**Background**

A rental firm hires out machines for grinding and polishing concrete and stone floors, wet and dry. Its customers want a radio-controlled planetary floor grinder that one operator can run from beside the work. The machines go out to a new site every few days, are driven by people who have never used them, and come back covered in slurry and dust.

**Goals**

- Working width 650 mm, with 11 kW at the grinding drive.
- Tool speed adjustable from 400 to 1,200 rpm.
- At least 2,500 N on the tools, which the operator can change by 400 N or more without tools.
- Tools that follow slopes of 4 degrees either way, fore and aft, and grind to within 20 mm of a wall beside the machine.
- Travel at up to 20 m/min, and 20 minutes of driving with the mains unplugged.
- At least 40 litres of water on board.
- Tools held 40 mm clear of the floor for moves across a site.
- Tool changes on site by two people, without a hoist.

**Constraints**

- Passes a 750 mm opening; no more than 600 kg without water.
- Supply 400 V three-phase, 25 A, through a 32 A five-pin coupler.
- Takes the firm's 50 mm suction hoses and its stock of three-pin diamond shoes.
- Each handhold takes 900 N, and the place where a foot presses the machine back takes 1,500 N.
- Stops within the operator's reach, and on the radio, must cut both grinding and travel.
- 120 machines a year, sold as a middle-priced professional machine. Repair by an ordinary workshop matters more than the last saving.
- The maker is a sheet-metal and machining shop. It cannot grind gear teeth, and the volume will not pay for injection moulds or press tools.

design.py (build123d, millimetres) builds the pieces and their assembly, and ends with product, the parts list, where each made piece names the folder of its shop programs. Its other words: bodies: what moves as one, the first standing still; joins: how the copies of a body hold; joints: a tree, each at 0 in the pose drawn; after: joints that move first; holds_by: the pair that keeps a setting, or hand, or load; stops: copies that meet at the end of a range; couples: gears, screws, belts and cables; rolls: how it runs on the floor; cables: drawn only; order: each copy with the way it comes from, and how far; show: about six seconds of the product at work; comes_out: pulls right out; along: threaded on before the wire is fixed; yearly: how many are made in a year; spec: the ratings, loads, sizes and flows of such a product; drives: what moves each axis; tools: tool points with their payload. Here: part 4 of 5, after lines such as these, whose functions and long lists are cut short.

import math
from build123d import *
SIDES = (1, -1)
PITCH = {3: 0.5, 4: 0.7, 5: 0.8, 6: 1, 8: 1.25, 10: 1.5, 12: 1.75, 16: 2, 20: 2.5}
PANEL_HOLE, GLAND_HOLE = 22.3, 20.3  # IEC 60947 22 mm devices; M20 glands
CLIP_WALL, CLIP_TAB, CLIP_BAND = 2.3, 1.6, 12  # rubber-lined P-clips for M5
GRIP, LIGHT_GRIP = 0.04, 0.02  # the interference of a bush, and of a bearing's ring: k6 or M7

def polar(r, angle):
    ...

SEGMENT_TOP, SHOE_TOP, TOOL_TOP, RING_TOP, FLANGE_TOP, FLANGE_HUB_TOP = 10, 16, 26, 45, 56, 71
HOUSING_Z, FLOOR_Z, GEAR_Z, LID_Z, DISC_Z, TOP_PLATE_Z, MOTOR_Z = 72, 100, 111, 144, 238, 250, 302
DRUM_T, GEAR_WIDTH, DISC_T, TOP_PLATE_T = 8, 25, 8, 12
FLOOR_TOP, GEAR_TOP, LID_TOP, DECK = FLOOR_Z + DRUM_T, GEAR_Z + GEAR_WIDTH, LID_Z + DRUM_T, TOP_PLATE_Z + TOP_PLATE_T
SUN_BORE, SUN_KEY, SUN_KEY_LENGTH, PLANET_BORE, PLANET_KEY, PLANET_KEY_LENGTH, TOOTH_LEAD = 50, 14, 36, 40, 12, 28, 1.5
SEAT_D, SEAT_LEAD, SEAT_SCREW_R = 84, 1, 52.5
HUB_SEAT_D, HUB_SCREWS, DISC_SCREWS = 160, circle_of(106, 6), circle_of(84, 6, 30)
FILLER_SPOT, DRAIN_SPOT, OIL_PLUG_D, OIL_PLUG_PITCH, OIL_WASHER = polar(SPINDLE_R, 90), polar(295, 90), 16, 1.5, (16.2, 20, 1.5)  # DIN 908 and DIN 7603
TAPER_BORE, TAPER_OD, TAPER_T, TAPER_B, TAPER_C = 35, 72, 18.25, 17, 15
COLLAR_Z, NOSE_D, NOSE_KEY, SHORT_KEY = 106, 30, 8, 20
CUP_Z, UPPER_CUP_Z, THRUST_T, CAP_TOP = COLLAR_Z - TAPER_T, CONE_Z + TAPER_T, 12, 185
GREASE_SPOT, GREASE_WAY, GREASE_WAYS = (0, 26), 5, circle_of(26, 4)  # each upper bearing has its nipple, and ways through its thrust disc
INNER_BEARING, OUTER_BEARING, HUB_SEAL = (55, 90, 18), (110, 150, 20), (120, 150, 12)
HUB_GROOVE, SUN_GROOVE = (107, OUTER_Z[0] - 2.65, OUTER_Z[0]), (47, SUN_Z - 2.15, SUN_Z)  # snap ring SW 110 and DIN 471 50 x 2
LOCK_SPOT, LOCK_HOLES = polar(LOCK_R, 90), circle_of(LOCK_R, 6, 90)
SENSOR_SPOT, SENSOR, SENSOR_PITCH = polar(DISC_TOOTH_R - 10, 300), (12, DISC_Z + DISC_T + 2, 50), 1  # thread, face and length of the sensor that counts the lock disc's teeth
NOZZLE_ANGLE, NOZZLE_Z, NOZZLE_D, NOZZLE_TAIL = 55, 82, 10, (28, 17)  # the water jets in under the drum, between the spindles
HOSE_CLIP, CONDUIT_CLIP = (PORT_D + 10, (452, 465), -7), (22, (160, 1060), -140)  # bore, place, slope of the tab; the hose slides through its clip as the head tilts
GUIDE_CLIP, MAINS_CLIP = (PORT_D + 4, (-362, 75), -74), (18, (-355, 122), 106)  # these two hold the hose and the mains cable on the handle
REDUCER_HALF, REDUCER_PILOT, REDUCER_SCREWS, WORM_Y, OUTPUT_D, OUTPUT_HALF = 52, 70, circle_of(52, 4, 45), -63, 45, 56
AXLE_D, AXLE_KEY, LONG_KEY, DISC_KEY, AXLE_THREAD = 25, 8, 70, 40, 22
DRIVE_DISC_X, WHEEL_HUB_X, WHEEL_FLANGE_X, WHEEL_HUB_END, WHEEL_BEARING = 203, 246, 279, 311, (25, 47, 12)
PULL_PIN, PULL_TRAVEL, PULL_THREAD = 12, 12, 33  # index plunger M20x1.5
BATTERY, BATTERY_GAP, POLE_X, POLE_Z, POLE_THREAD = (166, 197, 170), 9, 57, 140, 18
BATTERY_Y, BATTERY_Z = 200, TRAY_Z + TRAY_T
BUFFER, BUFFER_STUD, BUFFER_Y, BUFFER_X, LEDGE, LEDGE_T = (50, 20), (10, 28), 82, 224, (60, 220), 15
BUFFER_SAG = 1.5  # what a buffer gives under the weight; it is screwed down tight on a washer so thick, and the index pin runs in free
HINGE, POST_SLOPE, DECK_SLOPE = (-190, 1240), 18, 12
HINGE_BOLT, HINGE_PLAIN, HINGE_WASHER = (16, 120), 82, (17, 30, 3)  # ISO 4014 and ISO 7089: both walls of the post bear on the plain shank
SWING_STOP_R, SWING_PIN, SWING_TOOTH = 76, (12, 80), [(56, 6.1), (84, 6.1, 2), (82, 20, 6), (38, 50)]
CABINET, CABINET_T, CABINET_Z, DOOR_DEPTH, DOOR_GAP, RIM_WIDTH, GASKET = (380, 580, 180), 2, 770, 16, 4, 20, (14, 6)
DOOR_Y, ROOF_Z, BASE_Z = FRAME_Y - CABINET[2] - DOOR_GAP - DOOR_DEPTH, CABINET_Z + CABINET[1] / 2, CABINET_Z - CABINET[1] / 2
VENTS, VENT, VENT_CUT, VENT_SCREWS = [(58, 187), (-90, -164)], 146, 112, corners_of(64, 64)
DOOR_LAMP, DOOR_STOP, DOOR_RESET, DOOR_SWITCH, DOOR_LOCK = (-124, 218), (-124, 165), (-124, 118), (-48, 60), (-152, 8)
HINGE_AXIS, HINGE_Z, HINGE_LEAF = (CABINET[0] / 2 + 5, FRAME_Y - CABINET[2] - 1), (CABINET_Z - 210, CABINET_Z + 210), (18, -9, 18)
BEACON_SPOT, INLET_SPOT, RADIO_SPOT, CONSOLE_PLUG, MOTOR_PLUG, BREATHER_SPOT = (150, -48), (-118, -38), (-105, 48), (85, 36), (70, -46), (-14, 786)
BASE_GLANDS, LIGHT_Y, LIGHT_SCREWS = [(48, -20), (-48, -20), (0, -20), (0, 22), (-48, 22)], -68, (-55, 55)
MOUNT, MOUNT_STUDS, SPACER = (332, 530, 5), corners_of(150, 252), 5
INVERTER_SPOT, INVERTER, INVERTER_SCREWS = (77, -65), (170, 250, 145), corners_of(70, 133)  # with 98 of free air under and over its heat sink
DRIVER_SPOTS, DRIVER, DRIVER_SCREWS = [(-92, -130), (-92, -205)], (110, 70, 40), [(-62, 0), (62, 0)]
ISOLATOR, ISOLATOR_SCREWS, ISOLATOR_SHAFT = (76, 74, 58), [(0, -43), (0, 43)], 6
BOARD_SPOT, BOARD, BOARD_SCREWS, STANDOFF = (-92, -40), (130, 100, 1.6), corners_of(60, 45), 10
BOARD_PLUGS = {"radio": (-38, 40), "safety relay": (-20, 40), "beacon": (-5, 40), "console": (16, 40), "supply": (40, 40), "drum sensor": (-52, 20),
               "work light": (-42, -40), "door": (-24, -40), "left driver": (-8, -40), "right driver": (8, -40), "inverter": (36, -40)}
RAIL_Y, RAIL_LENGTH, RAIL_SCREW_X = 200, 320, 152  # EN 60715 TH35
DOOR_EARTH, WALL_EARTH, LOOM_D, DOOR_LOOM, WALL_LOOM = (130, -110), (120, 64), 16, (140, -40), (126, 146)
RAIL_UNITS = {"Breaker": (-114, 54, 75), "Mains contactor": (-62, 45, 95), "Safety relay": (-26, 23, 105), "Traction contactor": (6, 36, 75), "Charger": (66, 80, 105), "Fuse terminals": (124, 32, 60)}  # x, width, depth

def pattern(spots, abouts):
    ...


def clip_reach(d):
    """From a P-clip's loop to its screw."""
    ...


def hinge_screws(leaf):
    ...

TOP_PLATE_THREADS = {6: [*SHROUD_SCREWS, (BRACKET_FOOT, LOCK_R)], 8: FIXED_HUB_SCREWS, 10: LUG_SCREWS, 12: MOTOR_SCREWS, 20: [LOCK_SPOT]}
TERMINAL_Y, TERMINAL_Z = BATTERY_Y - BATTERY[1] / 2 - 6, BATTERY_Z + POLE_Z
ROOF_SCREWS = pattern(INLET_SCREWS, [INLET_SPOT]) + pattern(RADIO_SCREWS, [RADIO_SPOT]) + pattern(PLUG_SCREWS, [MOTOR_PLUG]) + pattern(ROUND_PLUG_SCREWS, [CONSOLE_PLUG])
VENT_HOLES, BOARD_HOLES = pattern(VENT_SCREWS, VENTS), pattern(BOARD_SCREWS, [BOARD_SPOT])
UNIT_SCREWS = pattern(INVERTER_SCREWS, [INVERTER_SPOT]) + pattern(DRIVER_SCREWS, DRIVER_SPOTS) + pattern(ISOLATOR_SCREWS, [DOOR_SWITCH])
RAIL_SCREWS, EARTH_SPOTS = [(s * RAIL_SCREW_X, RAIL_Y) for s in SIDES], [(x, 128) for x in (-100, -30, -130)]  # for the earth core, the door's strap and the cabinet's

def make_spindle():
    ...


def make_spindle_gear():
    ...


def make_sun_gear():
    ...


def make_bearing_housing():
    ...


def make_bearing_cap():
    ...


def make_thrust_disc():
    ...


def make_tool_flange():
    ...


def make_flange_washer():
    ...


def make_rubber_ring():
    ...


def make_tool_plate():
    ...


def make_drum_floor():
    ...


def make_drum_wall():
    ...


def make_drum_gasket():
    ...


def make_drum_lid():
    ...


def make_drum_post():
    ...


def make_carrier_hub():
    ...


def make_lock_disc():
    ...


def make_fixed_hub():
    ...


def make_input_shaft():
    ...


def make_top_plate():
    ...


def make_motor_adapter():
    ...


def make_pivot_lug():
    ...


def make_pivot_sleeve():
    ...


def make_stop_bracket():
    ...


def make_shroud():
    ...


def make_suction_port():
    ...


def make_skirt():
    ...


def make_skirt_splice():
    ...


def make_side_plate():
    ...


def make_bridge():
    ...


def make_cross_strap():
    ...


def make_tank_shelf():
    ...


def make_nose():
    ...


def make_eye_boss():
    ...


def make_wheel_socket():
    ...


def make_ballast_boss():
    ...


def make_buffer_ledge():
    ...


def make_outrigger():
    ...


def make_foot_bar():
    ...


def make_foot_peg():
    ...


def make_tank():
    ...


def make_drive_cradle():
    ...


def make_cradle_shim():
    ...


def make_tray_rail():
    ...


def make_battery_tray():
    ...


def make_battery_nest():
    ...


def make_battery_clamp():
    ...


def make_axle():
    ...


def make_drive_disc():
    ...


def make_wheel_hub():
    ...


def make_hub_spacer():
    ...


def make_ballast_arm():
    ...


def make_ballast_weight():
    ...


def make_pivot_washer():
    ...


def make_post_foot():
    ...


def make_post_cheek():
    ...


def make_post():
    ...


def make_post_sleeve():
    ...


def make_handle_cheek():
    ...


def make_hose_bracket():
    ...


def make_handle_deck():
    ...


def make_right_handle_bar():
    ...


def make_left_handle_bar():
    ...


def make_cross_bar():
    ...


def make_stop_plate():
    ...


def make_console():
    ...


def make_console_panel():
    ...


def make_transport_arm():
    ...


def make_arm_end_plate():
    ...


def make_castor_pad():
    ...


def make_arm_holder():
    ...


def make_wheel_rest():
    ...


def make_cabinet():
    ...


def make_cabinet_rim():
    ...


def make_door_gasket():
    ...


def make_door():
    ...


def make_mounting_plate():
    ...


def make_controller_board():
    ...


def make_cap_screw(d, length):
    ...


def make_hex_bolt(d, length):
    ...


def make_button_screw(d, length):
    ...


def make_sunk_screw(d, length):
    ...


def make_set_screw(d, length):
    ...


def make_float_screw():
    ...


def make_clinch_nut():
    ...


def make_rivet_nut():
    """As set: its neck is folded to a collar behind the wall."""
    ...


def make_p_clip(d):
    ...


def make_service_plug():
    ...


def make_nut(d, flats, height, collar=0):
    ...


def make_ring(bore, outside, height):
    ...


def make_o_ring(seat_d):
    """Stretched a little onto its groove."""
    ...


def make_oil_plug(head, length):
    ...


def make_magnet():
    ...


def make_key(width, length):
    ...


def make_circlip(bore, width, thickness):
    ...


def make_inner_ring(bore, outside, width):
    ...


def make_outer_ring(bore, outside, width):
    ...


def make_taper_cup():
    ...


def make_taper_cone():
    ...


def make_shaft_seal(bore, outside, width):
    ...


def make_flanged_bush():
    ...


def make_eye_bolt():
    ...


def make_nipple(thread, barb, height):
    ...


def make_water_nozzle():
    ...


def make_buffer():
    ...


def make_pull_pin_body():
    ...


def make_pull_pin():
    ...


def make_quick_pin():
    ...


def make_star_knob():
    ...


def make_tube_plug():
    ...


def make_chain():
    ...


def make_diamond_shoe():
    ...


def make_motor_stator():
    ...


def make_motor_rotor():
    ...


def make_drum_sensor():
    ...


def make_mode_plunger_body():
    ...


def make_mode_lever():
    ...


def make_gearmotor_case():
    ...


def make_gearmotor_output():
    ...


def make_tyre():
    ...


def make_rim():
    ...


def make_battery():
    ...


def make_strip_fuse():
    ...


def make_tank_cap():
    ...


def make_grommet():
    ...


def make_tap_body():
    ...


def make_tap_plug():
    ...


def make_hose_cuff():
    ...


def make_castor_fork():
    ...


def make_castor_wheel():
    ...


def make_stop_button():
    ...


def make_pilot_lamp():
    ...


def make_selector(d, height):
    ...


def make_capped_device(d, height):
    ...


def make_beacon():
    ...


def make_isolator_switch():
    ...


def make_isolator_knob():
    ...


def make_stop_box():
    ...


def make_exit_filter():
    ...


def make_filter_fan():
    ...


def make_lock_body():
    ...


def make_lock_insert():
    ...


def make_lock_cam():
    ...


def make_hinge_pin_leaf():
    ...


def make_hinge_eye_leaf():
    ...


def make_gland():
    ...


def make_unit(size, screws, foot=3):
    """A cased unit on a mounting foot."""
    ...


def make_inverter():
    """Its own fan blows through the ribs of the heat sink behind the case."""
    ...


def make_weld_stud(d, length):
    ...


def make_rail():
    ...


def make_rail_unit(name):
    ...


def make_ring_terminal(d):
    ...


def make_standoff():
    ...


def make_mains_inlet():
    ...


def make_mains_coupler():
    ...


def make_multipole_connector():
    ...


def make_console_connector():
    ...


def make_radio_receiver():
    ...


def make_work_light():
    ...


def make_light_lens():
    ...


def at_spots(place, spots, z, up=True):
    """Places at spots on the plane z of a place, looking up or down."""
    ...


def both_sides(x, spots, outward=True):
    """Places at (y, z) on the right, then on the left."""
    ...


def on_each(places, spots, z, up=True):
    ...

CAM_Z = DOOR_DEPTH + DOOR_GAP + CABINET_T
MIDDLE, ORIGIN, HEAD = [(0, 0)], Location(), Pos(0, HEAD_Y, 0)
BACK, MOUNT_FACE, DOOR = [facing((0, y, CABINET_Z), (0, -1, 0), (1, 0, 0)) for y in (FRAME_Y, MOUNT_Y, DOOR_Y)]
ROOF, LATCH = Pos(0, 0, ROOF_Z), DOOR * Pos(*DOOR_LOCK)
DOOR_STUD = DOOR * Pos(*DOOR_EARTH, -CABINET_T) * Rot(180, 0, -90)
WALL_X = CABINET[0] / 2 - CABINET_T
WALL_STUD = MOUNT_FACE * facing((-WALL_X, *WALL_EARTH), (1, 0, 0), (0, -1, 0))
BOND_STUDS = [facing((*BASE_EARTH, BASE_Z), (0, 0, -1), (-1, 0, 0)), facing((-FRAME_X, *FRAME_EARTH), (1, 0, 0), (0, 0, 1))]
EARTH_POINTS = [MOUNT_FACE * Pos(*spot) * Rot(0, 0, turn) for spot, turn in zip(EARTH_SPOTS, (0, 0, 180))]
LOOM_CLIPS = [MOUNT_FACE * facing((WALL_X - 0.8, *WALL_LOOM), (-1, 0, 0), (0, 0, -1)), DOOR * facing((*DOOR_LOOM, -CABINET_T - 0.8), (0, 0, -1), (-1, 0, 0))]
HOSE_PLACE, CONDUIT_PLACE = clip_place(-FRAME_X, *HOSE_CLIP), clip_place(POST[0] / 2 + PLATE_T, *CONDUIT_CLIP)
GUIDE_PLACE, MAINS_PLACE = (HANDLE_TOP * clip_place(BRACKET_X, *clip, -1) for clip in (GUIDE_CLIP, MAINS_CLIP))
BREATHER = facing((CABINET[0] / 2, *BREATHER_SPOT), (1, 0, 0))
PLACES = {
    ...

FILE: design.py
    "Traction driver": at_spots(MOUNT_FACE, DRIVER_SPOTS, 0),
    "Unit screw": at_spots(MOUNT_FACE, UNIT_SCREWS, 3),
    "Rail": [MOUNT_FACE * Pos(0, RAIL_Y)],
    "Rail screw": at_spots(MOUNT_FACE, RAIL_SCREWS, 1),
    "Breaker": [MOUNT_FACE * Pos(RAIL_UNITS["Breaker"][0], RAIL_Y)],
    "Mains contactor": [MOUNT_FACE * Pos(RAIL_UNITS["Mains contactor"][0], RAIL_Y)],
    "Safety relay": [MOUNT_FACE * Pos(RAIL_UNITS["Safety relay"][0], RAIL_Y)],
    "Traction contactor": [MOUNT_FACE * Pos(RAIL_UNITS["Traction contactor"][0], RAIL_Y)],
    "Charger": [MOUNT_FACE * Pos(RAIL_UNITS["Charger"][0], RAIL_Y)],
    "Fuse terminals": [MOUNT_FACE * Pos(RAIL_UNITS["Fuse terminals"][0], RAIL_Y)],
    "Earth tag": [EARTH_POINTS[0], *on_each([DOOR_STUD, WALL_STUD], MIDDLE, 0.8), *EARTH_POINTS[1:], *on_each(BOND_STUDS, MIDDLE, 0.8)],
    "Earth stud": [DOOR_STUD, WALL_STUD, *BOND_STUDS],
    "Earth nut": on_each([DOOR_STUD, WALL_STUD, *BOND_STUDS], MIDDLE, 1.8),
    "Loom clip": LOOM_CLIPS,
    "Clip stud": on_each(LOOM_CLIPS, [(clip_reach(LOOM_D), 0)], -0.8),
    "Clip nut": on_each(LOOM_CLIPS, [(clip_reach(LOOM_D), 0)], CLIP_TAB),
    "Wide hose clip": [HOSE_PLACE],
    "Hose clip": [GUIDE_PLACE],
    "Conduit clip": [CONDUIT_PLACE],
    "Mains clip": [MAINS_PLACE],
    "Clip screw": [place * Pos(clip_reach(clip[0]), 0, CLIP_TAB) for place, clip in ((HOSE_PLACE, HOSE_CLIP), (CONDUIT_PLACE, CONDUIT_CLIP), (GUIDE_PLACE, GUIDE_CLIP), (MAINS_PLACE, MAINS_CLIP))],
    "Cabinet clinch nut": [*at_spots(ROOF, ROOF_SCREWS, -CABINET_T, False), *both_sides(WALL_X, hinge_screws(HINGE_LEAF[0]), False)[:4]],
    "Door clinch nut": both_sides(WALL_X, hinge_screws(HINGE_LEAF[1]), False)[:4],
    "Earth screw": on_each(EARTH_POINTS, MIDDLE, 1),
    "Standoff": at_spots(MOUNT_FACE, BOARD_HOLES, 0),
    "Controller board": [MOUNT_FACE * Pos(*BOARD_SPOT, STANDOFF)],
    "Board screw": at_spots(MOUNT_FACE, BOARD_HOLES, STANDOFF + BOARD[2]),
    "Hinge pin leaf": [Pos(*HINGE_AXIS, z) for z in HINGE_Z],
    "Hinge eye leaf": [Pos(*HINGE_AXIS, z) for z in HINGE_Z],
    "Pin leaf screw": both_sides(HINGE_AXIS[0] - 2.5, hinge_screws(HINGE_LEAF[0]))[:4],
    "Eye leaf screw": both_sides(HINGE_AXIS[0] - 2.5, hinge_screws(HINGE_LEAF[1]))[:4],
    "Exit filter": [DOOR * Pos(*VENTS[0])],
    "Filter fan": [DOOR * Pos(*VENTS[1])],
    "Vent screw": at_spots(DOOR, VENT_HOLES, -CABINET_T, False),
    "Pilot lamp": [DOOR * Pos(*DOOR_LAMP)],
    "Reset switch": [DOOR * Pos(*DOOR_RESET)],
    "Isolator knob": [DOOR * Pos(*DOOR_SWITCH)],
    "Isolator switch": [MOUNT_FACE * Pos(*DOOR_SWITCH)],
    "Lock body": [LATCH],
    "Lock insert": [LATCH],
    "Lock cam": [LATCH],
    "Cam screw": at_spots(LATCH, MIDDLE, -CAM_Z - 3, False),
    "Door nut": at_spots(DOOR, [DOOR_LAMP, DOOR_STOP, DOOR_RESET, DOOR_SWITCH, DOOR_LOCK], -CABINET_T, False),
    "Beacon": [ROOF * Pos(*BEACON_SPOT)],
    "Breather": [BREATHER],
    "Cabinet nut": [*at_spots(ROOF, [BEACON_SPOT], -CABINET_T, False), *at_spots(BREATHER, MIDDLE, -CABINET_T, False)],
    "Mains inlet": [ROOF * Pos(*INLET_SPOT)],
    "Mains coupler": [ROOF * Pos(*INLET_SPOT)],
    "Radio receiver": [ROOF * Pos(*RADIO_SPOT)],
    "Multipole connector": [ROOF * Pos(*MOTOR_PLUG)],
    "Console connector": [ROOF * Pos(*CONSOLE_PLUG)],
    "Inlet screw": at_spots(ROOF, ROOF_SCREWS[:4], 6),
    "Roof screw": at_spots(ROOF, ROOF_SCREWS[4:], 4),
    "Base gland": at_spots(ORIGIN, BASE_GLANDS, BASE_Z, False),
    "Base gland nut": at_spots(ORIGIN, BASE_GLANDS, BASE_Z + CABINET_T),
    "Work light": [Pos(0, LIGHT_Y, BASE_Z)],
    "Light lens": [Pos(0, LIGHT_Y, BASE_Z)],
    "Light screw": at_spots(ORIGIN, [(x, LIGHT_Y) for x in LIGHT_SCREWS], BASE_Z + CABINET_T),
}


# What the product's description is made of

S235, S355, DC01, C45, CRMO = "mild steel S235", "structural steel S355", "steel DC01", "steel C45", "alloy steel 42CrMo4"
FREE_CUTTING, ALUMINIUM = "free-cutting steel 11SMnPb30", "aluminium 6061-T6"
BLUE, GREY, VENT_GREY, DRUM = "#16356f paint", "#b4b5b1 paint", "#9a9b98 plastic", "#8f9398 paint"
MOTOR = "induction motor 132 B5, 400 V 11 kW, 1460 rpm, IP55"
GEARMOTOR = "DC gear motor 24 V 500 W 2300 rpm, worm size 63, 100:1, hollow shaft 25, with encoder and spring brake"
WHEEL = "foam-filled wheel 320 x 100, grey block tread, on a bolted 6 inch rim, 300 kg"
PLUNGER, CAM_PLUNGER = "index plunger M20x1.5, pin 12, travel 12, with rest position", "cam-action index plunger M20x1.5, pin 12, with rest notch"
WATER_TAP = "plug tap, push-in shank 16, 8 mm hose tail"
TAPER, FLANGED_BUSH = "taper roller bearing 30207, 35 x 72 x 18.25", "flanged plain bush 20 x 23 x 11.5"
SWIVEL_CASTOR, DOOR_HINGE, DOOR_LATCH, LED_BAR = "swivel castor 200 with plate, 400 kg", "cabinet hinge 60", "quarter-turn cabinet lock 22 mm", "LED work light 24 V 18 W"


def made(folder, material, finish, **more):
    return {"folder": folder, "material": material, "finish": finish, **more}


def bought(name, material, finish, grams, **more):
    return {"bought": name, "material": material, "finish": finish, "grams": grams, **more}


def thread(male, d, z0, z1, spot=(0, 0), pitch=None):
    return {"male": male, "d": d, "pitch": pitch or PITCH[d], "from": [*spot, z0], "to": [*spot, z1]}


REDUCER_THREADS = [{"male": False, "d": 8, "pitch": PITCH[8], "from": [s * REDUCER_HALF, y, z], "to": [s * (REDUCER_HALF - 16), y, z]} for s in SIDES for y, z in REDUCER_SCREWS]
POLE_THREADS = [{"male": False, "d": 6, "pitch": PITCH[6], "from": [s * POLE_X, TERMINAL_Y - BATTERY_Y, POLE_Z], "to": [s * POLE_X, TERMINAL_Y - BATTERY_Y + POLE_THREAD, POLE_Z]} for s in SIDES]
UP, DOWN, RIGHT, LEFT, AHEAD, BEHIND = [0, 0, 1], [0, 0, -1], [1, 0, 0], [-1, 0, 0], [0, 1, 0], [0, -1, 0]
HANDS = (("right", 1, RIGHT, LEFT), ("left", 2, LEFT, RIGHT))


def every(*names):
    """All copies of the pieces named; a copy's own name stands for itself."""
    return [copy for name in names for copy in ([f"{name}-{k + 1}" for k in range(len(PLACES[name]))] if name in PLACES else [name])]


def share(k, parts, *names):
    """The k-th of so many equal shares of each piece's copies."""
    return [copy for name in names for copy in every(name)[(k - 1) * len(PLACES[name]) // parts:k * len(PLACES[name]) // parts]]


def joined(kind, first, second):
    """Joins copy by copy; the piece with fewer copies takes equal shares of the other's."""
    a, b = every(first), every(second)
    count = max(len(a), len(b))
    return [[a[k * len(a) // count], b[k * len(b) // count], kind] for k in range(count)]


def axis_of(copy):
    name, _, number = copy.rpartition("-")
    return [round(v, 4) + 0.0 for v in PLACES[name][int(number) - 1].z_axis.direction]


def put(way, travel, *names):
    return {"put": every(*names), "from": way, "travel": travel}


def start(*names):
    return {"put": every(*names)}


def fit(*names, travel=45):
    """Steps that bring each piece in along its own axis, one after the other."""
    steps = []
    for name in names:
        ways = {}
        for copy in every(name):
            ways.setdefault(tuple(axis_of(copy)), []).append(copy)
        steps += [put(list(way), travel, *copies) for way, copies in ways.items()]
    return steps


def group(name, steps, way, travel):
    return [{"group": name, "steps": steps}, put(way, travel, "@" + name)]


def hinge(name, on, moves, at, axis, **more):
    return {"name": name, "type": "hinge", "on": on, "moves": moves, "at": list(at), "axis": axis, **more}


def pull_pin(name, on, number):
    copy = f"Pull pin-{number}"
    return {"name": name, "type": "slide", "on": on, "moves": name, "at": list(PLACES["Pull pin"][number - 1].position), "axis": axis_of(copy), "range": [0, PULL_TRAVEL], "holds_by": [copy, f"Pull pin body-{number}"]}


def wheel_steps(hand, k, out, inward):
    mine = lambda *names: share(k, 2, *names)
    inner, outer = mine("Wheel bearing")
    return [
        {"put": mine("Gearmotor case", "Gearmotor output"), "path": [[35 * inward[0], 0, 0], [0, -200, 0]]}, *fit(*mine("Reducer screw")),
        *group(f"{hand} axle", [start(*mine("Axle")), *fit(*mine("Long key", "Disc key"))], out, 130),
        put(out, 115, *mine("Drive disc")), put(out, 75, *mine("Shim")),
        *group(f"{hand} wheel", [start(*mine("Wheel hub")), put(inward, 20, inner), put(out, 60, *mine("Hub spacer")), put(out, 20, outer), put(out, 90, *mine("Rim", "Tyre")), *fit(*mine("Rim bolt")),
                                 put(out, 60, f"Pull pin body-{k}", f"Pull pin-{k}")], out, 120),
        *fit(*mine("Axle washer", "Axle bolt"), travel=25)]


def spindle_steps(k):
    low, high = ([f"Taper cup-{n}", f"Taper cone-{n}"] for n in (2 * k - 1, 2 * k))
    return group(f"spindle {k}", [start(f"Spindle-{k}"), put(DOWN, 70, *low), *fit(f"Gear key-{k}"), put(UP, 50, f"Spindle gear-{k}"), put(UP, 25, *high)], DOWN, 60)


def sealed_steps(name, ring, way, travel):
    """Each copy takes its O-ring, and is then pushed into its seat."""
    return [step for copy, cord in zip(every(name), every(ring)) for step in group(copy.lower(), [start(copy), put([-v for v in way], 10, cord)], way, travel)]


def tool_steps(k):
    mine = lambda *names: share(k, 3, *names)
    return [{"put": mine("Flange key"), "path": [[5 * v for v in axis_of(f"Flange key-{k}")], [0, 0, -30]]},
            *group(f"tool {k}", [start(*mine("Tool plate")), put(DOWN, 10, *mine("Magnet")), put(UP, 30, *mine("Rubber ring")), put(UP, 30, *mine("Tool flange")), put(UP, 50, *mine("Float screw"))], DOWN, 40)]


def ballast_steps(hand, k, out, inward):
    return group(f"{hand} ballast", [start(f"Ballast arm-{k}"), put(inward, 20, f"Arm bush-{k}"), put(out, 20, f"Ballast weight-{k}"), put(out, 70, *share(k, 2, "Weight screw")),
                                     *group(f"{hand} index", [start(f"Pull pin body-{k + 2}", f"Pull pin-{k + 2}"), put(inward, 45, f"Pull pin nut-{k}")], out, 40)], out, 60)


def point(place, x, y, z):
    return tuple((place * Pos(x, y, z)).position)


def lead(d, finish, leaves, arrives, *stops):
    """A cable through points, which lie on the frame until a body is named."""
    body, bodies, spots = "frame", [], []
    for stop in stops:
        if isinstance(stop, str):
            body = stop
        else:
            bodies.append(body)
            spots.append(Vector(stop))
    ways = [Vector(*leaves), *[((b - a).normalized() + (c - b).normalized()).normalized() for a, b, c in zip(spots, spots[1:], spots[2:])], Vector(*arrives)]
    return {"d": d, "finish": finish, "through": [[on, [round(v, 1) for v in spot], [round(v, 3) for v in way]] for on, spot, way in zip(bodies, spots, ways)]}


def within(x, y, z):
    """A point in the cabinet, z in front of the mounting plate."""
    return point(MOUNT_FACE, x, y, z)


def terminal(name, side, x=0, z=30):
    """A rail unit's upper (1) or lower (-1) terminal."""
    return within(RAIL_UNITS[name][0] + x, RAIL_Y + 42 * side, z)


def isolator_terminal(side, x, z):
    return within(DOOR_SWITCH[0] + x, DOOR_SWITCH[1] + side * ISOLATOR[1] / 2, z)


def from_board(name, d, arrives, *stops):
    return lead(d, SIGNAL, BEHIND, arrives, within(*pattern([BOARD_PLUGS[name]], [BOARD_SPOT])[0], STANDOFF + BOARD[2]), *stops)


def past_hinge(k):
    """The k-th of the five leads that twist beside the door's hinge, between a clip on the wall and one on the door."""
    u, v = polar(4.7, 72 * k)
    wall, door = ((MOUNT_FACE.inverse() * clip * Pos(0, 0, LOOM_D / 2 + CLIP_WALL)).position + (u, 0, v) for clip in LOOM_CLIPS)
    return (within(90, 155 + u, 135 + v), within(*(wall + (-22, 42, 0))), *[within(*(wall + (0, y, 0))) for y in (14, 0, -14)], within(155 + u, 65, 157 + v),
            "door", *[within(*(door + (0, y, 0))) for y in (30, 0, -20)])


def in_gland(k):
    """Up through one of the glands in the cabinet's floor."""
    return [(*BASE_GLANDS[k], z) for z in (GLAND_Z - 20, GLAND_Z, BASE_Z + 12)]


def in_clip(place, d, y=0):
    return point(place, 0, y, d / 2 + CLIP_WALL)


def on_door(spot, depth=34):
    return point(DOOR, *spot, -depth)


SHEATH, SIGNAL, PLUS, EARTH = "black rubber", "grey plastic", "red plastic", "green plastic"
HOOD_Z, GLAND_Z, INVERTER_TOP = ROOF_Z + 78, BASE_Z - 24, INVERTER_SPOT[1] + INVERTER[1] / 2
DOOR_TURN = (within(105, -88, 168), within(55, -45, 166))
DECK_UP, DECK_DOWN = ([0, *polar(s, DECK_SLOPE + 90)] for s in SIDES)
HOSE_TAIL = [(-215, -820, 1067), "frame", (-215, -1015, 820), (-230, -1135, 610), (-250, -1290, 395), (-330, -1445, 185), (-415, -1680, 28)]


def placed(name, piece):
    return [place * piece for place in PLACES[name]]


if __name__ == "__main__":
    assembly = Compound(children=[
        *placed("Side plate", make_side_plate()),  # Side plate
        *placed("Tank shelf", make_tank_shelf()),  # Tank shelf
        *placed("Cross strap", make_cross_strap()),  # Cross strap
        *placed("Bridge", make_bridge()),  # Bridge
        *placed("Nose", make_nose()),  # Nose
        *placed("Eye boss", make_eye_boss()),  # Eye boss
        *placed("Wheel socket", make_wheel_socket()),  # Wheel socket
        *placed("Ballast boss", make_ballast_boss()),  # Ballast boss
        *placed("Buffer ledge", make_buffer_ledge()),  # Buffer ledge
        *placed("Buffer washer", make_ring(BUFFER_STUD[0] + 0.5, BUFFER[0], BUFFER_SAG)),  # Buffer washer
        *placed("Buffer", make_buffer()),  # Buffer
        *placed("Buffer nut", make_nut(10, 16, 8.4)),  # Buffer nut
        *placed("Lifting eye", make_eye_bolt()),  # Lifting eye
        *placed("Outrigger", make_outrigger()),  # Outrigger
        *placed("Outrigger bolt", make_hex_bolt(10, 30)),  # Outrigger bolt
        *placed("Foot bar", make_foot_bar()),  # Foot bar
        *placed("Foot peg", make_foot_peg()),  # Foot peg
        *placed("Peg screw", make_cap_screw(10, 80)),  # Peg screw
        *placed("Tank", make_tank()),  # Tank
        *placed("Tank cap", make_tank_cap()),  # Tank cap
        *placed("Tap grommet", make_grommet()),  # Tap grommet
        *placed("Tap body", make_tap_body()),  # Tap body
        *placed("Tap plug", make_tap_plug()),  # Tap plug
        *placed("Drive cradle", make_drive_cradle()),  # Drive cradle
        *placed("Tray rail", make_tray_rail()),  # Tray rail
        *placed("Cradle shim", make_cradle_shim()),  # Cradle shim
        *placed("Cradle bolt", make_hex_bolt(10, 20)),  # Cradle bolt
        *placed("Battery tray", make_battery_tray()),  # Battery tray
        *placed("Tray bolt", make_hex_bolt(8, 25)),  # Tray bolt
        *placed("Battery", make_battery()),  # Battery
        *placed("Battery fuse", make_strip_fuse()),  # Battery fuse
        *placed("Battery lug", make_ring_terminal(6)),  # Battery lug
        *placed("Pole bolt", make_hex_bolt(6, 16)),  # Pole bolt
        *placed("Battery nest", make_battery_nest()),  # Battery nest
        *placed("Battery clamp", make_battery_clamp()),  # Battery clamp
        *placed("Battery bolt", make_hex_bolt(8, 190)),  # Battery bolt
        *placed("Battery nut", make_nut(8, 13, 6.8, 2.4)),  # Battery nut
        *placed("Gearmotor case", make_gearmotor_case()),  # Gearmotor case
        *placed("Gearmotor output", make_gearmotor_output()),  # Gearmotor output
        *placed("Reducer screw", make_cap_screw(8, 20)),  # Reducer screw
        *placed("Axle", make_axle()),  # Axle

        *placed("Long key", make_key(AXLE_KEY, LONG_KEY)),  # Long key
        *placed("Disc key", make_key(AXLE_KEY, DISC_KEY)),  # Disc key
        *placed("Drive disc", make_drive_disc()),  # Drive disc
        *placed("Shim", make_ring(AXLE_D + 0.1, 35, 1)),  # Shim
        *placed("Wheel hub", make_wheel_hub()),  # Wheel hub
        *placed("Hub spacer", make_hub_spacer()),  # Hub spacer
        *placed("Wheel bearing", make_ring(*WHEEL_BEARING)),  # Wheel bearing
        *placed("Rim", make_rim()),  # Rim
        *placed("Tyre", make_tyre()),  # Tyre
        *placed("Rim bolt", make_hex_bolt(8, 16)),  # Rim bolt
        *placed("Axle washer", make_ring(10.5, 30, 2.5)),  # Axle washer
        *placed("Axle bolt", make_hex_bolt(10, 20)),  # Axle bolt
        *placed("Pull pin body", make_pull_pin_body()),  # Pull pin body
        *placed("Pull pin", make_pull_pin()),  # Pull pin
        *placed("Pull pin nut", make_nut(20, 30, 10)),  # Pull pin nut
        *placed("Top plate", make_top_plate()),  # Top plate
        *placed("Fixed hub", make_fixed_hub()),  # Fixed hub
        *placed("Fixed hub screw", make_cap_screw(8, 25)),  # Fixed hub screw
        *placed("Shaft bearing inner ring", make_inner_ring(*INNER_BEARING)),  # Shaft bearing inner ring
        *placed("Shaft bearing outer ring", make_outer_ring(*INNER_BEARING)),  # Shaft bearing outer ring
        *placed("Carrier bearing inner ring", make_inner_ring(*OUTER_BEARING)),  # Carrier bearing inner ring
        *placed("Carrier bearing outer ring", make_outer_ring(*OUTER_BEARING)),  # Carrier bearing outer ring
        *placed("Hub circlip", make_circlip(HUB_GROOVE[0], 4.5, 2.5)),  # Hub circlip
        *placed("Hub seal", make_shaft_seal(*HUB_SEAL)),  # Hub seal
        *placed("Input shaft", make_input_shaft()),  # Input shaft
        *placed("Sun gear", make_sun_gear()),  # Sun gear
        *placed("Sun key", make_key(SUN_KEY, SUN_KEY_LENGTH)),  # Sun key
        *placed("Sun circlip", make_circlip(SUN_GROOVE[0], 5, 2)),  # Sun circlip
        *placed("Carrier hub", make_carrier_hub()),  # Carrier hub
        *placed("Hub O-ring", make_o_ring(HUB_SEAT_D)),  # Hub O-ring
        *placed("Carrier hub screw", make_cap_screw(8, 20)),  # Carrier hub screw
        *placed("Lock disc", make_lock_disc()),  # Lock disc
        *placed("Lock disc screw", make_sunk_screw(8, 20)),  # Lock disc screw
        *placed("Drum lid", make_drum_lid()),  # Drum lid
        *placed("Drum floor", make_drum_floor()),  # Drum floor
        *placed("Drum wall", make_drum_wall()),  # Drum wall
        *placed("Drum gasket", make_drum_gasket()),  # Drum gasket
        *placed("Drum post", make_drum_post()),  # Drum post
        *placed("Drum bolt", make_hex_bolt(10, 65)),  # Drum bolt
        *placed("Drum nut", make_nut(10, 16, 8.4, 3)),  # Drum nut
        *placed("Oil washer", make_ring(*OIL_WASHER)),  # Oil washer
        *placed("Filler plug", make_oil_plug(14, 9)),  # Filler plug
        *placed("Drain plug", make_oil_plug(3, 12)),  # Drain plug
        *placed("Grease nipple", make_nipple(8, 6.5, 16)),  # Grease nipple
        *placed("Housing O-ring", make_o_ring(SEAT_D)),  # Housing O-ring
        *placed("Cap O-ring", make_o_ring(SEAT_D)),  # Cap O-ring
        *placed("Bearing housing", make_bearing_housing()),  # Bearing housing
        *placed("Bearing cap", make_bearing_cap()),  # Bearing cap
        *placed("Housing screw", make_cap_screw(8, 16)),  # Housing screw
        *placed("Cap screw", make_cap_screw(8, 16)),  # Cap screw
        *placed("Taper cup", make_taper_cup()),  # Taper cup
        *placed("Taper cone", make_taper_cone()),  # Taper cone
        *placed("Thrust disc", make_thrust_disc()),  # Thrust disc
        *placed("Adjusting screw", make_set_screw(12, 25)),  # Adjusting screw
        *placed("Adjusting nut", make_nut(12, 18, 10.8)),  # Adjusting nut
        *placed("Spindle seal", make_shaft_seal(TAPER_BORE, 52, 7)),  # Spindle seal
        *placed("Spindle", make_spindle()),  # Spindle
        *placed("Spindle gear", make_spindle_gear()),  # Spindle gear
        *placed("Gear key", make_key(PLANET_KEY, PLANET_KEY_LENGTH)),  # Gear key
        *placed("Flange key", make_key(NOSE_KEY, SHORT_KEY)),  # Flange key
        *placed("Tool flange", make_tool_flange()),  # Tool flange
        *placed("Rubber ring", make_rubber_ring()),  # Rubber ring
        *placed("Tool plate", make_tool_plate()),  # Tool plate
        *placed("Float screw", make_float_screw()),  # Float screw
        *placed("Flange washer", make_flange_washer()),  # Flange washer
        *placed("Flange bolt", make_hex_bolt(12, 35)),  # Flange bolt
        *placed("Magnet", make_magnet()),  # Magnet
        *placed("Diamond shoe", make_diamond_shoe()),  # Diamond shoe
        *placed("Shroud", make_shroud()),  # Shroud
        *placed("Suction port", make_suction_port()),  # Suction port
        *placed("Hose cuff", make_hose_cuff()),  # Hose cuff
        *placed("Shroud screw", make_cap_screw(6, 12)),  # Shroud screw
        *placed("Skirt", make_skirt()),  # Skirt
        *placed("Skirt splice", make_skirt_splice()),  # Skirt splice
        *placed("Service plug", make_service_plug()),  # Service plug
        *placed("Chain", make_chain()),  # Chain
        *placed("Chain screw", make_button_screw(5, 20)),  # Chain screw
        *placed("Chain nut", make_nut(5, 8, 4.7, 1.5)),  # Chain nut
        *placed("Pivot lug", make_pivot_lug()),  # Pivot lug
        *placed("Lug screw", make_cap_screw(10, 30)),  # Lug screw
        *placed("Pivot bush", make_flanged_bush()),  # Pivot bush
        *placed("Pivot sleeve", make_pivot_sleeve()),  # Pivot sleeve
        *placed("Pivot screw", make_hex_bolt(12, 35)),  # Pivot screw
        *placed("Tilt stop screw", make_cap_screw(10, 16)),  # Tilt stop screw
        *placed("Level pin body", make_pull_pin_body()),  # Level pin body
        *placed("Level pin", make_pull_pin()),  # Level pin
        *placed("Level pin nut", make_nut(20, 30, 10)),  # Level pin nut
        *placed("Mode plunger body", make_mode_plunger_body()),  # Mode plunger body
        *placed("Mode lever", make_mode_lever()),  # Mode lever
        *placed("Mode plunger nut", make_nut(20, 30, 10)),  # Mode plunger nut
        *placed("Stop bracket", make_stop_bracket()),  # Stop bracket
        *placed("Bracket screw", make_cap_screw(6, 16)),  # Bracket screw
        *placed("Lever stop screw", make_cap_screw(8, 20)),  # Lever stop screw
        *placed("Lever stop nut", make_nut(8, 13, 6.8)),  # Lever stop nut
        *placed("Water nozzle", make_water_nozzle()),  # Water nozzle
        *placed("Nozzle nut", make_nut(NOZZLE_D, 13, 4)),  # Nozzle nut
        *placed("Drum sensor", make_drum_sensor()),  # Drum sensor
        *placed("Sensor nut", make_nut(SENSOR[0], 17, 4)),  # Sensor nut
        *placed("Motor adapter", make_motor_adapter()),  # Motor adapter
        *placed("Motor stator", make_motor_stator()),  # Motor stator
        *placed("Motor rotor", make_motor_rotor()),  # Motor rotor
        *placed("Motor washer", make_ring(13, 24, 2.5)),  # Motor washer
        *placed("Motor screw", make_cap_screw(12, 70)),  # Motor screw
        *placed("Ballast arm", make_ballast_arm()),  # Ballast arm
        *placed("Ballast weight", make_ballast_weight()),  # Ballast weight
        *placed("Weight screw", make_button_screw(10, 60)),  # Weight screw
        *placed("Arm bush", make_flanged_bush()),  # Arm bush
        *placed("Pivot washer", make_pivot_washer()),  # Pivot washer
        *placed("Ballast bolt", make_hex_bolt(10, 20)),  # Ballast bolt
        *placed("Post foot", make_post_foot()),  # Post foot
        *placed("Post cheek", make_post_cheek()),  # Post cheek
        *placed("Foot screw", make_cap_screw(10, 30)),  # Foot screw
        *placed("Post", make_post()),  # Post
        *placed("Post sleeve", make_post_sleeve()),  # Post sleeve
        *placed("Post bolt", make_hex_bolt(12, 90)),  # Post bolt
        *placed("Post nut", make_nut(12, 18, 10.8, 3.6)),  # Post nut
        *placed("Swing stop pin", make_ring(7.5, SWING_PIN[0] + GRIP, SWING_PIN[1])),  # Swing stop pin
        *placed("Hinge washer", make_ring(*HINGE_WASHER)),  # Hinge washer
        *placed("Hinge bolt", make_hex_bolt(*HINGE_BOLT)),  # Hinge bolt
        *placed("Hinge nut", make_nut(16, 24, 14.8, 4.8)),  # Hinge nut
        *placed("Quick pin", make_quick_pin()),  # Quick pin
        *placed("Handle deck", make_handle_deck()),  # Handle deck
        *placed("Handle cheek", make_handle_cheek()),  # Handle cheek
        *placed("Right handle bar", make_right_handle_bar()),  # Right handle bar
        *placed("Left handle bar", make_left_handle_bar()),  # Left handle bar
        *placed("Cross bar", make_cross_bar()),  # Cross bar
        *placed("Stop plate", make_stop_plate()),  # Stop plate
        *placed("Hose bracket", make_hose_bracket()),  # Hose bracket
        *placed("Grip plug", make_tube_plug()),  # Grip plug
        *placed("Stop box", make_stop_box()),  # Stop box
        *placed("Stop box screw", make_cap_screw(4, 12)),  # Stop box screw
        *placed("Console", make_console()),  # Console
        *placed("Rivet nut", make_rivet_nut()),  # Rivet nut
        *placed("Console screw", make_button_screw(5, 16)),  # Console screw
        *placed("Console panel", make_console_panel()),  # Console panel
        *placed("Panel screw", make_button_screw(5, 16)),  # Panel screw
        *placed("Console knob", make_selector(29, 8)),  # Console knob
        *placed("USB socket", make_capped_device(32, 6)),  # USB socket
        *placed("Stop collar", make_ring(PANEL_HOLE, 48, 2)),  # Stop collar
        *placed("Stop button", make_stop_button()),  # Stop button
        *placed("Console nut", make_ring(22, 29, 5)),  # Console nut
        *placed("Deck gland", make_gland()),  # Deck gland
        *placed("Deck gland nut", make_nut(20, 26, 5)),  # Deck gland nut
        *placed("Arm holder", make_arm_holder()),  # Arm holder
        *placed("Wheel rest", make_wheel_rest()),  # Wheel rest
        *placed("Holder bolt", make_hex_bolt(8, 18)),  # Holder bolt
        *placed("Transport arm", make_transport_arm()),  # Transport arm
        *placed("Arm end plate", make_arm_end_plate()),  # Arm end plate
        *placed("Castor pad", make_castor_pad()),  # Castor pad
        *placed("Castor fork", make_castor_fork()),  # Castor fork
        *placed("Castor wheel", make_castor_wheel()),  # Castor wheel
        *placed("Castor bolt", make_hex_bolt(8, 20)),  # Castor bolt
        *placed("Star knob", make_star_knob()),  # Star knob
        *placed("Cabinet", make_cabinet()),  # Cabinet
        *placed("Cabinet rim", make_cabinet_rim()),  # Cabinet rim
        *placed("Door gasket", make_door_gasket()),  # Door gasket
        *placed("Door", make_door()),  # Door
        *placed("Mounting plate", make_mounting_plate()),  # Mounting plate
        *placed("Plate stud", make_weld_stud(8, 25)),  # Plate stud
        *placed("Plate spacer", make_ring(10.5, 20, SPACER)),  # Plate spacer
        *placed("Plate nut", make_nut(8, 13, 6.8, 2.4)),  # Plate nut
        *placed("Cabinet screw", make_button_screw(8, 10)),  # Cabinet screw
        *placed("Inverter", make_inverter()),  # Inverter
        *placed("Traction driver", make_unit(DRIVER, DRIVER_SCREWS)),  # Traction driver
        *placed("Unit screw", make_cap_screw(5, 8)),  # Unit screw
        *placed("Rail", make_rail()),  # Rail
        *placed("Rail screw", make_button_screw(5, 6)),  # Rail screw
        *placed("Breaker", make_rail_unit("Breaker")),  # Breaker
        *placed("Mains contactor", make_rail_unit("Mains contactor")),  # Mains contactor
        *placed("Safety relay", make_rail_unit("Safety relay")),  # Safety relay
        *placed("Traction contactor", make_rail_unit("Traction contactor")),  # Traction contactor
        *placed("Charger", make_rail_unit("Charger")),  # Charger
        *placed("Fuse terminals", make_rail_unit("Fuse terminals")),  # Fuse terminals
        *placed("Earth tag", make_ring_terminal(5)),  # Earth tag
        *placed("Earth stud", make_weld_stud(5, 12)),  # Earth stud
        *placed("Earth nut", make_nut(5, 8, 4.7, 1.5)),  # Earth nut
        *placed("Loom clip", make_p_clip(LOOM_D)),  # Loom clip
        *placed("Clip stud", make_weld_stud(5, 12)),  # Clip stud
        *placed("Clip nut", make_nut(5, 8, 4.7, 1.5)),  # Clip nut
        *placed("Wide hose clip", make_p_clip(HOSE_CLIP[0])),  # Wide hose clip
        *placed("Hose clip", make_p_clip(GUIDE_CLIP[0])),  # Hose clip
        *placed("Conduit clip", make_p_clip(CONDUIT_CLIP[0])),  # Conduit clip
        *placed("Mains clip", make_p_clip(MAINS_CLIP[0])),  # Mains clip
        *placed("Clip screw", make_button_screw(5, 10)),  # Clip screw
        *placed("Cabinet clinch nut", make_clinch_nut()),  # Cabinet clinch nut
        *placed("Door clinch nut", make_clinch_nut()),  # Door clinch nut
        *placed("Earth screw", make_button_screw(5, 6)),  # Earth screw
        *placed("Standoff", make_standoff()),  # Standoff
        *placed("Controller board", make_controller_board()),  # Controller board
        *placed("Board screw", make_cap_screw(3, 6)),  # Board screw
        *placed("Hinge pin leaf", make_hinge_pin_leaf()),  # Hinge pin leaf
        *placed("Hinge eye leaf", make_hinge_eye_leaf()),  # Hinge eye leaf
        *placed("Pin leaf screw", make_button_screw(4, 8)),  # Pin leaf screw
        *placed("Eye leaf screw", make_button_screw(4, 8)),  # Eye leaf screw
        *placed("Exit filter", make_exit_filter()),  # Exit filter
        *placed("Filter fan", make_filter_fan()),  # Filter fan
        *placed("Vent screw", make_button_screw(4, 10)),  # Vent screw
        *placed("Pilot lamp", make_pilot_lamp()),  # Pilot lamp
        *placed("Reset switch", make_selector(29, 8)),  # Reset switch
        *placed("Isolator knob", make_isolator_knob()),  # Isolator knob
        *placed("Isolator switch", make_isolator_switch()),  # Isolator switch
        *placed("Lock body", make_lock_body()),  # Lock body
        *placed("Lock insert", make_lock_insert()),  # Lock insert
        *placed("Lock cam", make_lock_cam()),  # Lock cam
        *placed("Cam screw", make_button_screw(5, 10)),  # Cam screw
        *placed("Door nut", make_ring(22, 29, 5)),  # Door nut
        *placed("Beacon", make_beacon()),  # Beacon
        *placed("Breather", make_capped_device(50, 10)),  # Breather
        *placed("Cabinet nut", make_ring(22, 29, 5)),  # Cabinet nut
        *placed("Mains inlet", make_mains_inlet()),  # Mains inlet
        *placed("Mains coupler", make_mains_coupler()),  # Mains coupler
        *placed("Radio receiver", make_radio_receiver()),  # Radio receiver
        *placed("Multipole connector", make_multipole_connector()),  # Multipole connector
        *placed("Console connector", make_console_connector()),  # Console connector
        *placed("Inlet screw", make_cap_screw(4, 10)),  # Inlet screw
        *placed("Roof screw", make_cap_screw(4, 8)),  # Roof screw
        *placed("Base gland", make_gland()),  # Base gland
        *placed("Base gland nut", make_nut(20, 26, 5)),  # Base gland nut
        *placed("Work light", make_work_light()),  # Work light
        *placed("Light lens", make_light_lens()),  # Light lens
        *placed("Light screw", make_button_screw(5, 10)),  # Light screw
    ])

product = {
    "name": "Radio-controlled planetary floor grinder, 650 mm",
    "yearly": 120,
    "pieces": {
        "Side plate": made("side_plate", S235, BLUE),
        "Tank shelf": made("tank_shelf", S235, BLUE),
        "Cross strap": made("cross_strap", S235, BLUE),
        "Bridge": made("bridge", S235, BLUE),
        "Nose": made("nose", S355, BLUE),
        "Eye boss": made("eye_boss", S355, BLUE),
        "Wheel socket": made("wheel_socket", S235, BLUE),
        "Ballast boss": made("ballast_boss", S355, BLUE),
        "Buffer ledge": made("buffer_ledge", S235, BLUE),
        "Buffer washer": bought("mudguard washer 10.5 x 50 x 1.5", "steel", "zinc steel", 22),
        "Buffer": bought("rubber buffer 50 x 20 between steel plates, M10 stud 28", "rubber NR", "black rubber", 115, threads=[thread(True, BUFFER_STUD[0], 0, -BUFFER_STUD[1])]),
        "Buffer nut": {"bought": "ISO4032 M10"},
        "Lifting eye": bought("eye bolt DIN 580 M16, 700 kg", "steel", "zinc steel", 273, threads=[thread(True, 16, 0, -27)]),
        "Outrigger": made("outrigger", S235, BLUE),
        "Outrigger bolt": {"bought": "ISO4017 M10x30"},
        "Foot bar": made("foot_bar", ALUMINIUM, "aluminium"),
        "Foot peg": made("foot_peg", ALUMINIUM, "aluminium"),
        "Peg screw": {"bought": "ISO4762 M10x80"},
        "Tank": made("tank", "HDPE", "white plastic"),
        "Tank cap": bought("vented push-on rubber cap 70", "rubber EPDM", "black rubber", 45),
        "Tap grommet": bought("tank grommet 16 x 20", "rubber EPDM", "black rubber", 2),
        "Tap body": bought(WATER_TAP, "brass", "brass", 70),
        "Tap plug": bought(WATER_TAP, "brass", "brass", 22),
        "Drive cradle": made("drive_cradle", S235, BLUE),
        "Tray rail": made("tray_rail", S235, BLUE),
        "Cradle shim": made("cradle_shim", DC01, "zinc steel"),
        "Cradle bolt": {"bought": "ISO4017 M10x20"},
        "Battery tray": made("battery_tray", S235, BLUE),
        "Tray bolt": {"bought": "ISO4017 M8x25"},
        "Battery": bought("sealed lead-acid battery 12 V 45 Ah, front terminals", "ABS", "black plastic", 14500, threads=POLE_THREADS),
        "Battery fuse": bought("bolt-down strip fuse 32 V 100 A, M6 at 61", "copper", "tin", 25),
        "Battery lug": bought("ring terminal M6, 16 mm2", "copper", "tin", 4),
        "Pole bolt": {"bought": "ISO4017 M6x16"},
        "Battery nest": made("battery_nest", S235, BLUE),
        "Battery clamp": made("battery_clamp", S235, "zinc steel"),
        "Battery bolt": {"bought": "ISO4017 M8x190"},
        "Battery nut": {"bought": "ISO7040 M8"},
        "Gearmotor case": bought(GEARMOTOR, "aluminium", "aluminium", 12500, threads=REDUCER_THREADS),
        "Gearmotor output": bought(GEARMOTOR, "steel", "ground steel", 1500),
        "Reducer screw": {"bought": "ISO4762 M8x20"},
        "Axle": made("axle", CRMO, "blackened steel"),
        "Long key": bought("parallel key DIN 6885 A 8 x 7 x 70", "steel C45", "ground steel", 30),
        "Disc key": bought("parallel key DIN 6885 A 8 x 7 x 40", "steel C45", "ground steel", 17),
        "Drive disc": made("drive_disc", C45, "zinc steel"),
        "Shim": bought("shim ring DIN 988 25 x 35 x 1", "steel", "ground steel", 4),
        "Wheel hub": made("wheel_hub", C45, "zinc steel"),
        "Hub spacer": made("hub_spacer", FREE_CUTTING, "steel"),
        "Wheel bearing": bought("ball bearing 6005-2RS, 25 x 47 x 12", "bearing steel 100Cr6", "ground steel", 80),
        "Rim": bought(WHEEL, "steel", "zinc steel", 1500),
        "Tyre": bought(WHEEL, "rubber NR", "#6f6c68 rubber", 4200),
        "Rim bolt": {"bought": "ISO4017 M8x16"},
        "Axle washer": bought("large washer ISO 7093 M10", "steel", "zinc steel", 12),
        "Axle bolt": {"bought": "ISO4017 M10x20"},
        "Pull pin body": bought(PLUNGER, "steel", "zinc steel", 66, threads=[thread(True, 20, 0, -PULL_THREAD, pitch=1.5)]),
        "Pull pin": bought(PLUNGER, "steel", "black plastic", 66),
        "Pull pin nut": bought("thin nut ISO 8675 M20x1.5", "steel", "zinc steel", 35, threads=[thread(False, 20, 0, 10, pitch=1.5)]),
        "Top plate": made("top_plate", S235, "zinc steel", threads=[thread(False, 20, DECK, TOP_PLATE_Z, LOCK_SPOT, 1.5), thread(False, SENSOR[0], DECK, TOP_PLATE_Z, SENSOR_SPOT, SENSOR_PITCH),
                                                                     *[thread(False, d, DECK, TOP_PLATE_Z, spot) for d in (6, 8, 10, 12) for spot in TOP_PLATE_THREADS[d]]]),
        "Fixed hub": made("fixed_hub", C45, "blackened steel"),
        "Fixed hub screw": {"bought": "ISO4762 M8x25"},
        "Shaft bearing inner ring": bought("ball bearing 6011-2RS C3, 55 x 90 x 18", "bearing steel 100Cr6", "ground steel", 150),
        "Shaft bearing outer ring": bought("ball bearing 6011-2RS C3, 55 x 90 x 18", "bearing steel 100Cr6", "ground steel", 230),
        "Carrier bearing inner ring": bought("ball bearing 61922-2RS C3, 110 x 150 x 20", "bearing steel 100Cr6", "ground steel", 330),
        "Carrier bearing outer ring": bought("ball bearing 61922-2RS C3, 110 x 150 x 20", "bearing steel 100Cr6", "ground steel", 570),
        "Hub circlip": bought("external circlip SW 110 x 2.5", "spring steel", "blackened steel", 30, flexible=True),
        "Hub seal": bought("rotary shaft seal 120 x 150 x 12, NBR", "rubber NBR", "black rubber", 90),
        "Input shaft": made("input_shaft", CRMO, "steel"),
        "Sun gear": made("sun_gear", CRMO, "steel"),
        "Sun key": bought("parallel key DIN 6885 A 14 x 9 x 36", "steel C45", "ground steel", 33),
        "Sun circlip": bought("external circlip DIN 471 50 x 2", "spring steel", "blackened steel", 10, flexible=True),
        "Carrier hub": made("carrier_hub", C45, "blackened steel"),
        "Hub O-ring": {"bought": "ORING 156x2"},
        "Carrier hub screw": {"bought": "ISO4762 M8x20"},
        "Lock disc": made("lock_disc", S355, "zinc steel"),
        "Lock disc screw": {"bought": "ISO10642 M8x20"},
        "Drum lid": made("drum_lid", S235, DRUM),
        "Drum floor": made("drum_floor", S235, DRUM),
        "Drum wall": made("drum_wall", S235, DRUM),
        "Drum gasket": made("drum_gasket", "rubber NBR", "black rubber"),
        "Drum post": made("drum_post", FREE_CUTTING, "steel"),
        "Drum bolt": {"bought": "ISO4017 M10x65"},
        "Drum nut": {"bought": "ISO7040 M10"},
        "Oil washer": bought("sealing ring DIN 7603 A 16 x 20 x 1.5", "copper", "copper", 1.4),
        "Filler plug": bought("oil filler plug M16x1.5 with breather valve and splash guard", "brass", "brass", 45, threads=[thread(True, OIL_PLUG_D, 0, -9, pitch=OIL_PLUG_PITCH)]),
        "Drain plug": bought("screw plug DIN 908 M16x1.5", "steel", "zinc steel", 22, threads=[thread(True, OIL_PLUG_D, 0, -12, pitch=OIL_PLUG_PITCH)]),
        "Grease nipple": bought("grease nipple DIN 71412 A M8", "steel", "zinc steel", 6, threads=[thread(True, 8, 0, -7)]),
        "Housing O-ring": {"bought": "ORING 80x2"},
        "Cap O-ring": {"bought": "ORING 80x2"},
        "Bearing housing": made("bearing_housing", C45, "zinc steel"),
        "Bearing cap": made("bearing_cap", C45, "zinc steel", threads=[thread(False, 12, CAP_TOP, CAP_TOP - 12), thread(False, 8, CAP_TOP, CAP_TOP - 12, GREASE_SPOT)]),
        "Housing screw": {"bought": "ISO4762 M8x16"},
        "Cap screw": {"bought": "ISO4762 M8x16"},
        "Taper cup": bought(TAPER, "bearing steel 100Cr6", "ground steel", 106),
        "Taper cone": bought(TAPER, "bearing steel 100Cr6", "ground steel", 214),
        "Thrust disc": made("thrust_disc", C45, "steel"),
        "Adjusting screw": {"bought": "ISO4026 M12x25"},
        "Adjusting nut": {"bought": "ISO4032 M12"},
        "Spindle seal": bought("rotary shaft seal with dust lip, DIN 3760 AS 35 x 52 x 7, NBR", "rubber NBR", "black rubber", 14),
        "Spindle": made("spindle", CRMO, "steel"),
        "Spindle gear": made("spindle_gear", CRMO, "steel"),
        "Gear key": bought("parallel key DIN 6885 A 12 x 8 x 28", "steel C45", "ground steel", 19),
        "Flange key": bought("parallel key DIN 6885 A 8 x 7 x 20", "steel C45", "ground steel", 8),
        "Tool flange": made("tool_flange", C45, "zinc steel"),
        "Rubber ring": made("rubber_ring", "rubber NR", "black rubber"),
        "Tool plate": made("tool_plate", S355, "zinc steel"),
        "Float screw": bought("shoulder screw ISO 7379 10 x 30, M8", "steel", "blackened steel", 30, threads=[thread(True, 8, TOOL_TOP - FLANGE_TOP, TOOL_TOP - FLANGE_TOP - 13)]),
        "Flange washer": made("flange_washer", S355, "zinc steel"),
        "Flange bolt": {"bought": "ISO4017 M12x35"},
        "Magnet": {"bought": "MAGNET 20x5"},
        "Diamond shoe": bought("diamond grinding shoe, two metal-bond segments, three pins", "steel", "#2f6fb5 paint", 190),
        "Shroud": made("shroud", DC01, "zinc steel"),
        "Suction port": made("suction_port", S235, "zinc steel"),
        "Hose cuff": bought("hose cuff 50", "rubber EPDM", "black rubber", 60),
        "Shroud screw": {"bought": "ISO4762 M6x12"},
        "Skirt": made("skirt", "rubber CR", "black rubber"),
        "Skirt splice": made("skirt_splice", "rubber CR", "black rubber"),
        "Service plug": bought("rubber closing plug 28", "rubber EPDM", "black rubber", 6),
        "Chain": bought("link chain 2.6 with two end eyes", "steel", "zinc steel", 35),
        "Chain screw": {"bought": "ISO7380 M5x20"},
        "Chain nut": {"bought": "ISO7040 M5"},
        "Pivot lug": made("pivot_lug", S235, "zinc steel"),
        "Lug screw": {"bought": "ISO4762 M10x30"},
        "Pivot bush": bought(FLANGED_BUSH, "bronze", "bronze", 11),
        "Pivot sleeve": made("pivot_sleeve", C45, "zinc steel"),
        "Pivot screw": {"bought": "ISO4017 M12x35"},
        "Tilt stop screw": {"bought": "ISO4762 M10x16"},
        "Level pin body": bought(PLUNGER, "steel", "zinc steel", 66, threads=[thread(True, 20, 0, -PULL_THREAD, pitch=1.5)]),
        "Level pin": bought(PLUNGER, "steel", "black plastic", 66),
        "Level pin nut": bought("thin nut ISO 8675 M20x1.5", "steel", "zinc steel", 35, threads=[thread(False, 20, 0, 10, pitch=1.5)]),
        "Mode plunger body": bought(CAM_PLUNGER, "steel", "stainless steel", 85, threads=[thread(True, 20, DISC_Z + DISC_T + 1, DECK + 25, pitch=1.5)]),
        "Mode lever": bought(CAM_PLUNGER, "steel", "blackened steel", 90),
        "Mode plunger nut": bought("thin nut ISO 8675 M20x1.5", "steel", "zinc steel", 35, threads=[thread(False, 20, 0, 10, pitch=1.5)]),
        "Stop bracket": made("stop_bracket", S235, "zinc steel"),
        "Bracket screw": {"bought": "ISO4762 M6x16"},
        "Lever stop screw": {"bought": "ISO4762 M8x20"},
        "Lever stop nut": {"bought": "ISO4032 M8"},
        "Water nozzle": bought("hose elbow M10x1, 8 mm tail", "brass", "brass", 26, threads=[thread(True, NOZZLE_D, 0, -7, pitch=1)]),
        "Nozzle nut": bought("lock nut M10x1", "brass", "brass", 2, threads=[thread(False, NOZZLE_D, 0, 4, pitch=1)]),
        "Drum sensor": bought("inductive sensor M12x1, 4 mm, PNP, 24 V 0.3 W, 2 kHz, IP67", "brass", "nickel", 30, threads=[thread(True, SENSOR[0], SENSOR[1], SENSOR[1] + SENSOR[2] - 6, pitch=SENSOR_PITCH)]),
        "Sensor nut": bought("lock nut M12x1", "brass", "nickel", 4, threads=[thread(False, SENSOR[0], 0, 4, pitch=SENSOR_PITCH)]),
        "Motor adapter": made("motor_adapter", ALUMINIUM, "aluminium"),
        "Motor stator": bought(MOTOR, "cast iron", "#1b1b1d paint", 58000),
        "Motor rotor": bought(MOTOR, "steel", "steel", 22000),
        "Motor washer": {"bought": "ISO7089 M12"},
        "Motor screw": {"bought": "ISO4762 M12x70"},
        "Ballast arm": made("ballast_arm", S355, "black paint"),
        "Ballast weight": made("ballast_weight", S235, "black paint"),
        "Weight screw": {"bought": "ISO7380 M10x60"},
        "Arm bush": bought(FLANGED_BUSH, "bronze", "bronze", 11),
        "Pivot washer": made("pivot_washer", FREE_CUTTING, "zinc steel"),
        "Ballast bolt": {"bought": "ISO4017 M10x20"},
        "Post foot": made("post_foot", S355, "zinc steel"),
        "Post cheek": made("post_cheek", S235, "zinc steel"),
        "Foot screw": {"bought": "ISO4762 M10x30"},
        "Post": made("post", S355, "zinc steel"),
        "Post sleeve": made("post_sleeve", S235, "zinc steel"),
        "Post bolt": {"bought": "ISO4017 M12x90"},
        "Post nut": {"bought": "ISO7040 M12"},
        "Swing stop pin": bought("spring pin ISO 8752 12 x 80", "spring steel", "blackened steel", 42),
        "Hinge washer": {"bought": "ISO7089 M16"},
        "Hinge bolt": bought("hexagon bolt ISO 4014 M16 x 120, 8.8", "steel", "zinc steel", 220, threads=[thread(True, HINGE_BOLT[0], -HINGE_PLAIN, -HINGE_BOLT[1])]),
        "Hinge nut": {"bought": "ISO7040 M16"},
        "Quick pin": bought("ball lock pin 12 x 80", "stainless steel", "stainless steel", 110),
        "Handle deck": made("handle_deck", S235, "black paint"),
        "Handle cheek": made("handle_cheek", S355, "black paint"),
        "Right handle bar": made("right_handle_bar", S355, "black paint"),
        "Left handle bar": made("left_handle_bar", S355, "black paint"),
        "Cross bar": made("cross_bar", S355, "black paint"),
        "Stop plate": made("stop_plate", S235, "black paint"),
        "Hose bracket": made("hose_bracket", S235, "black paint"),
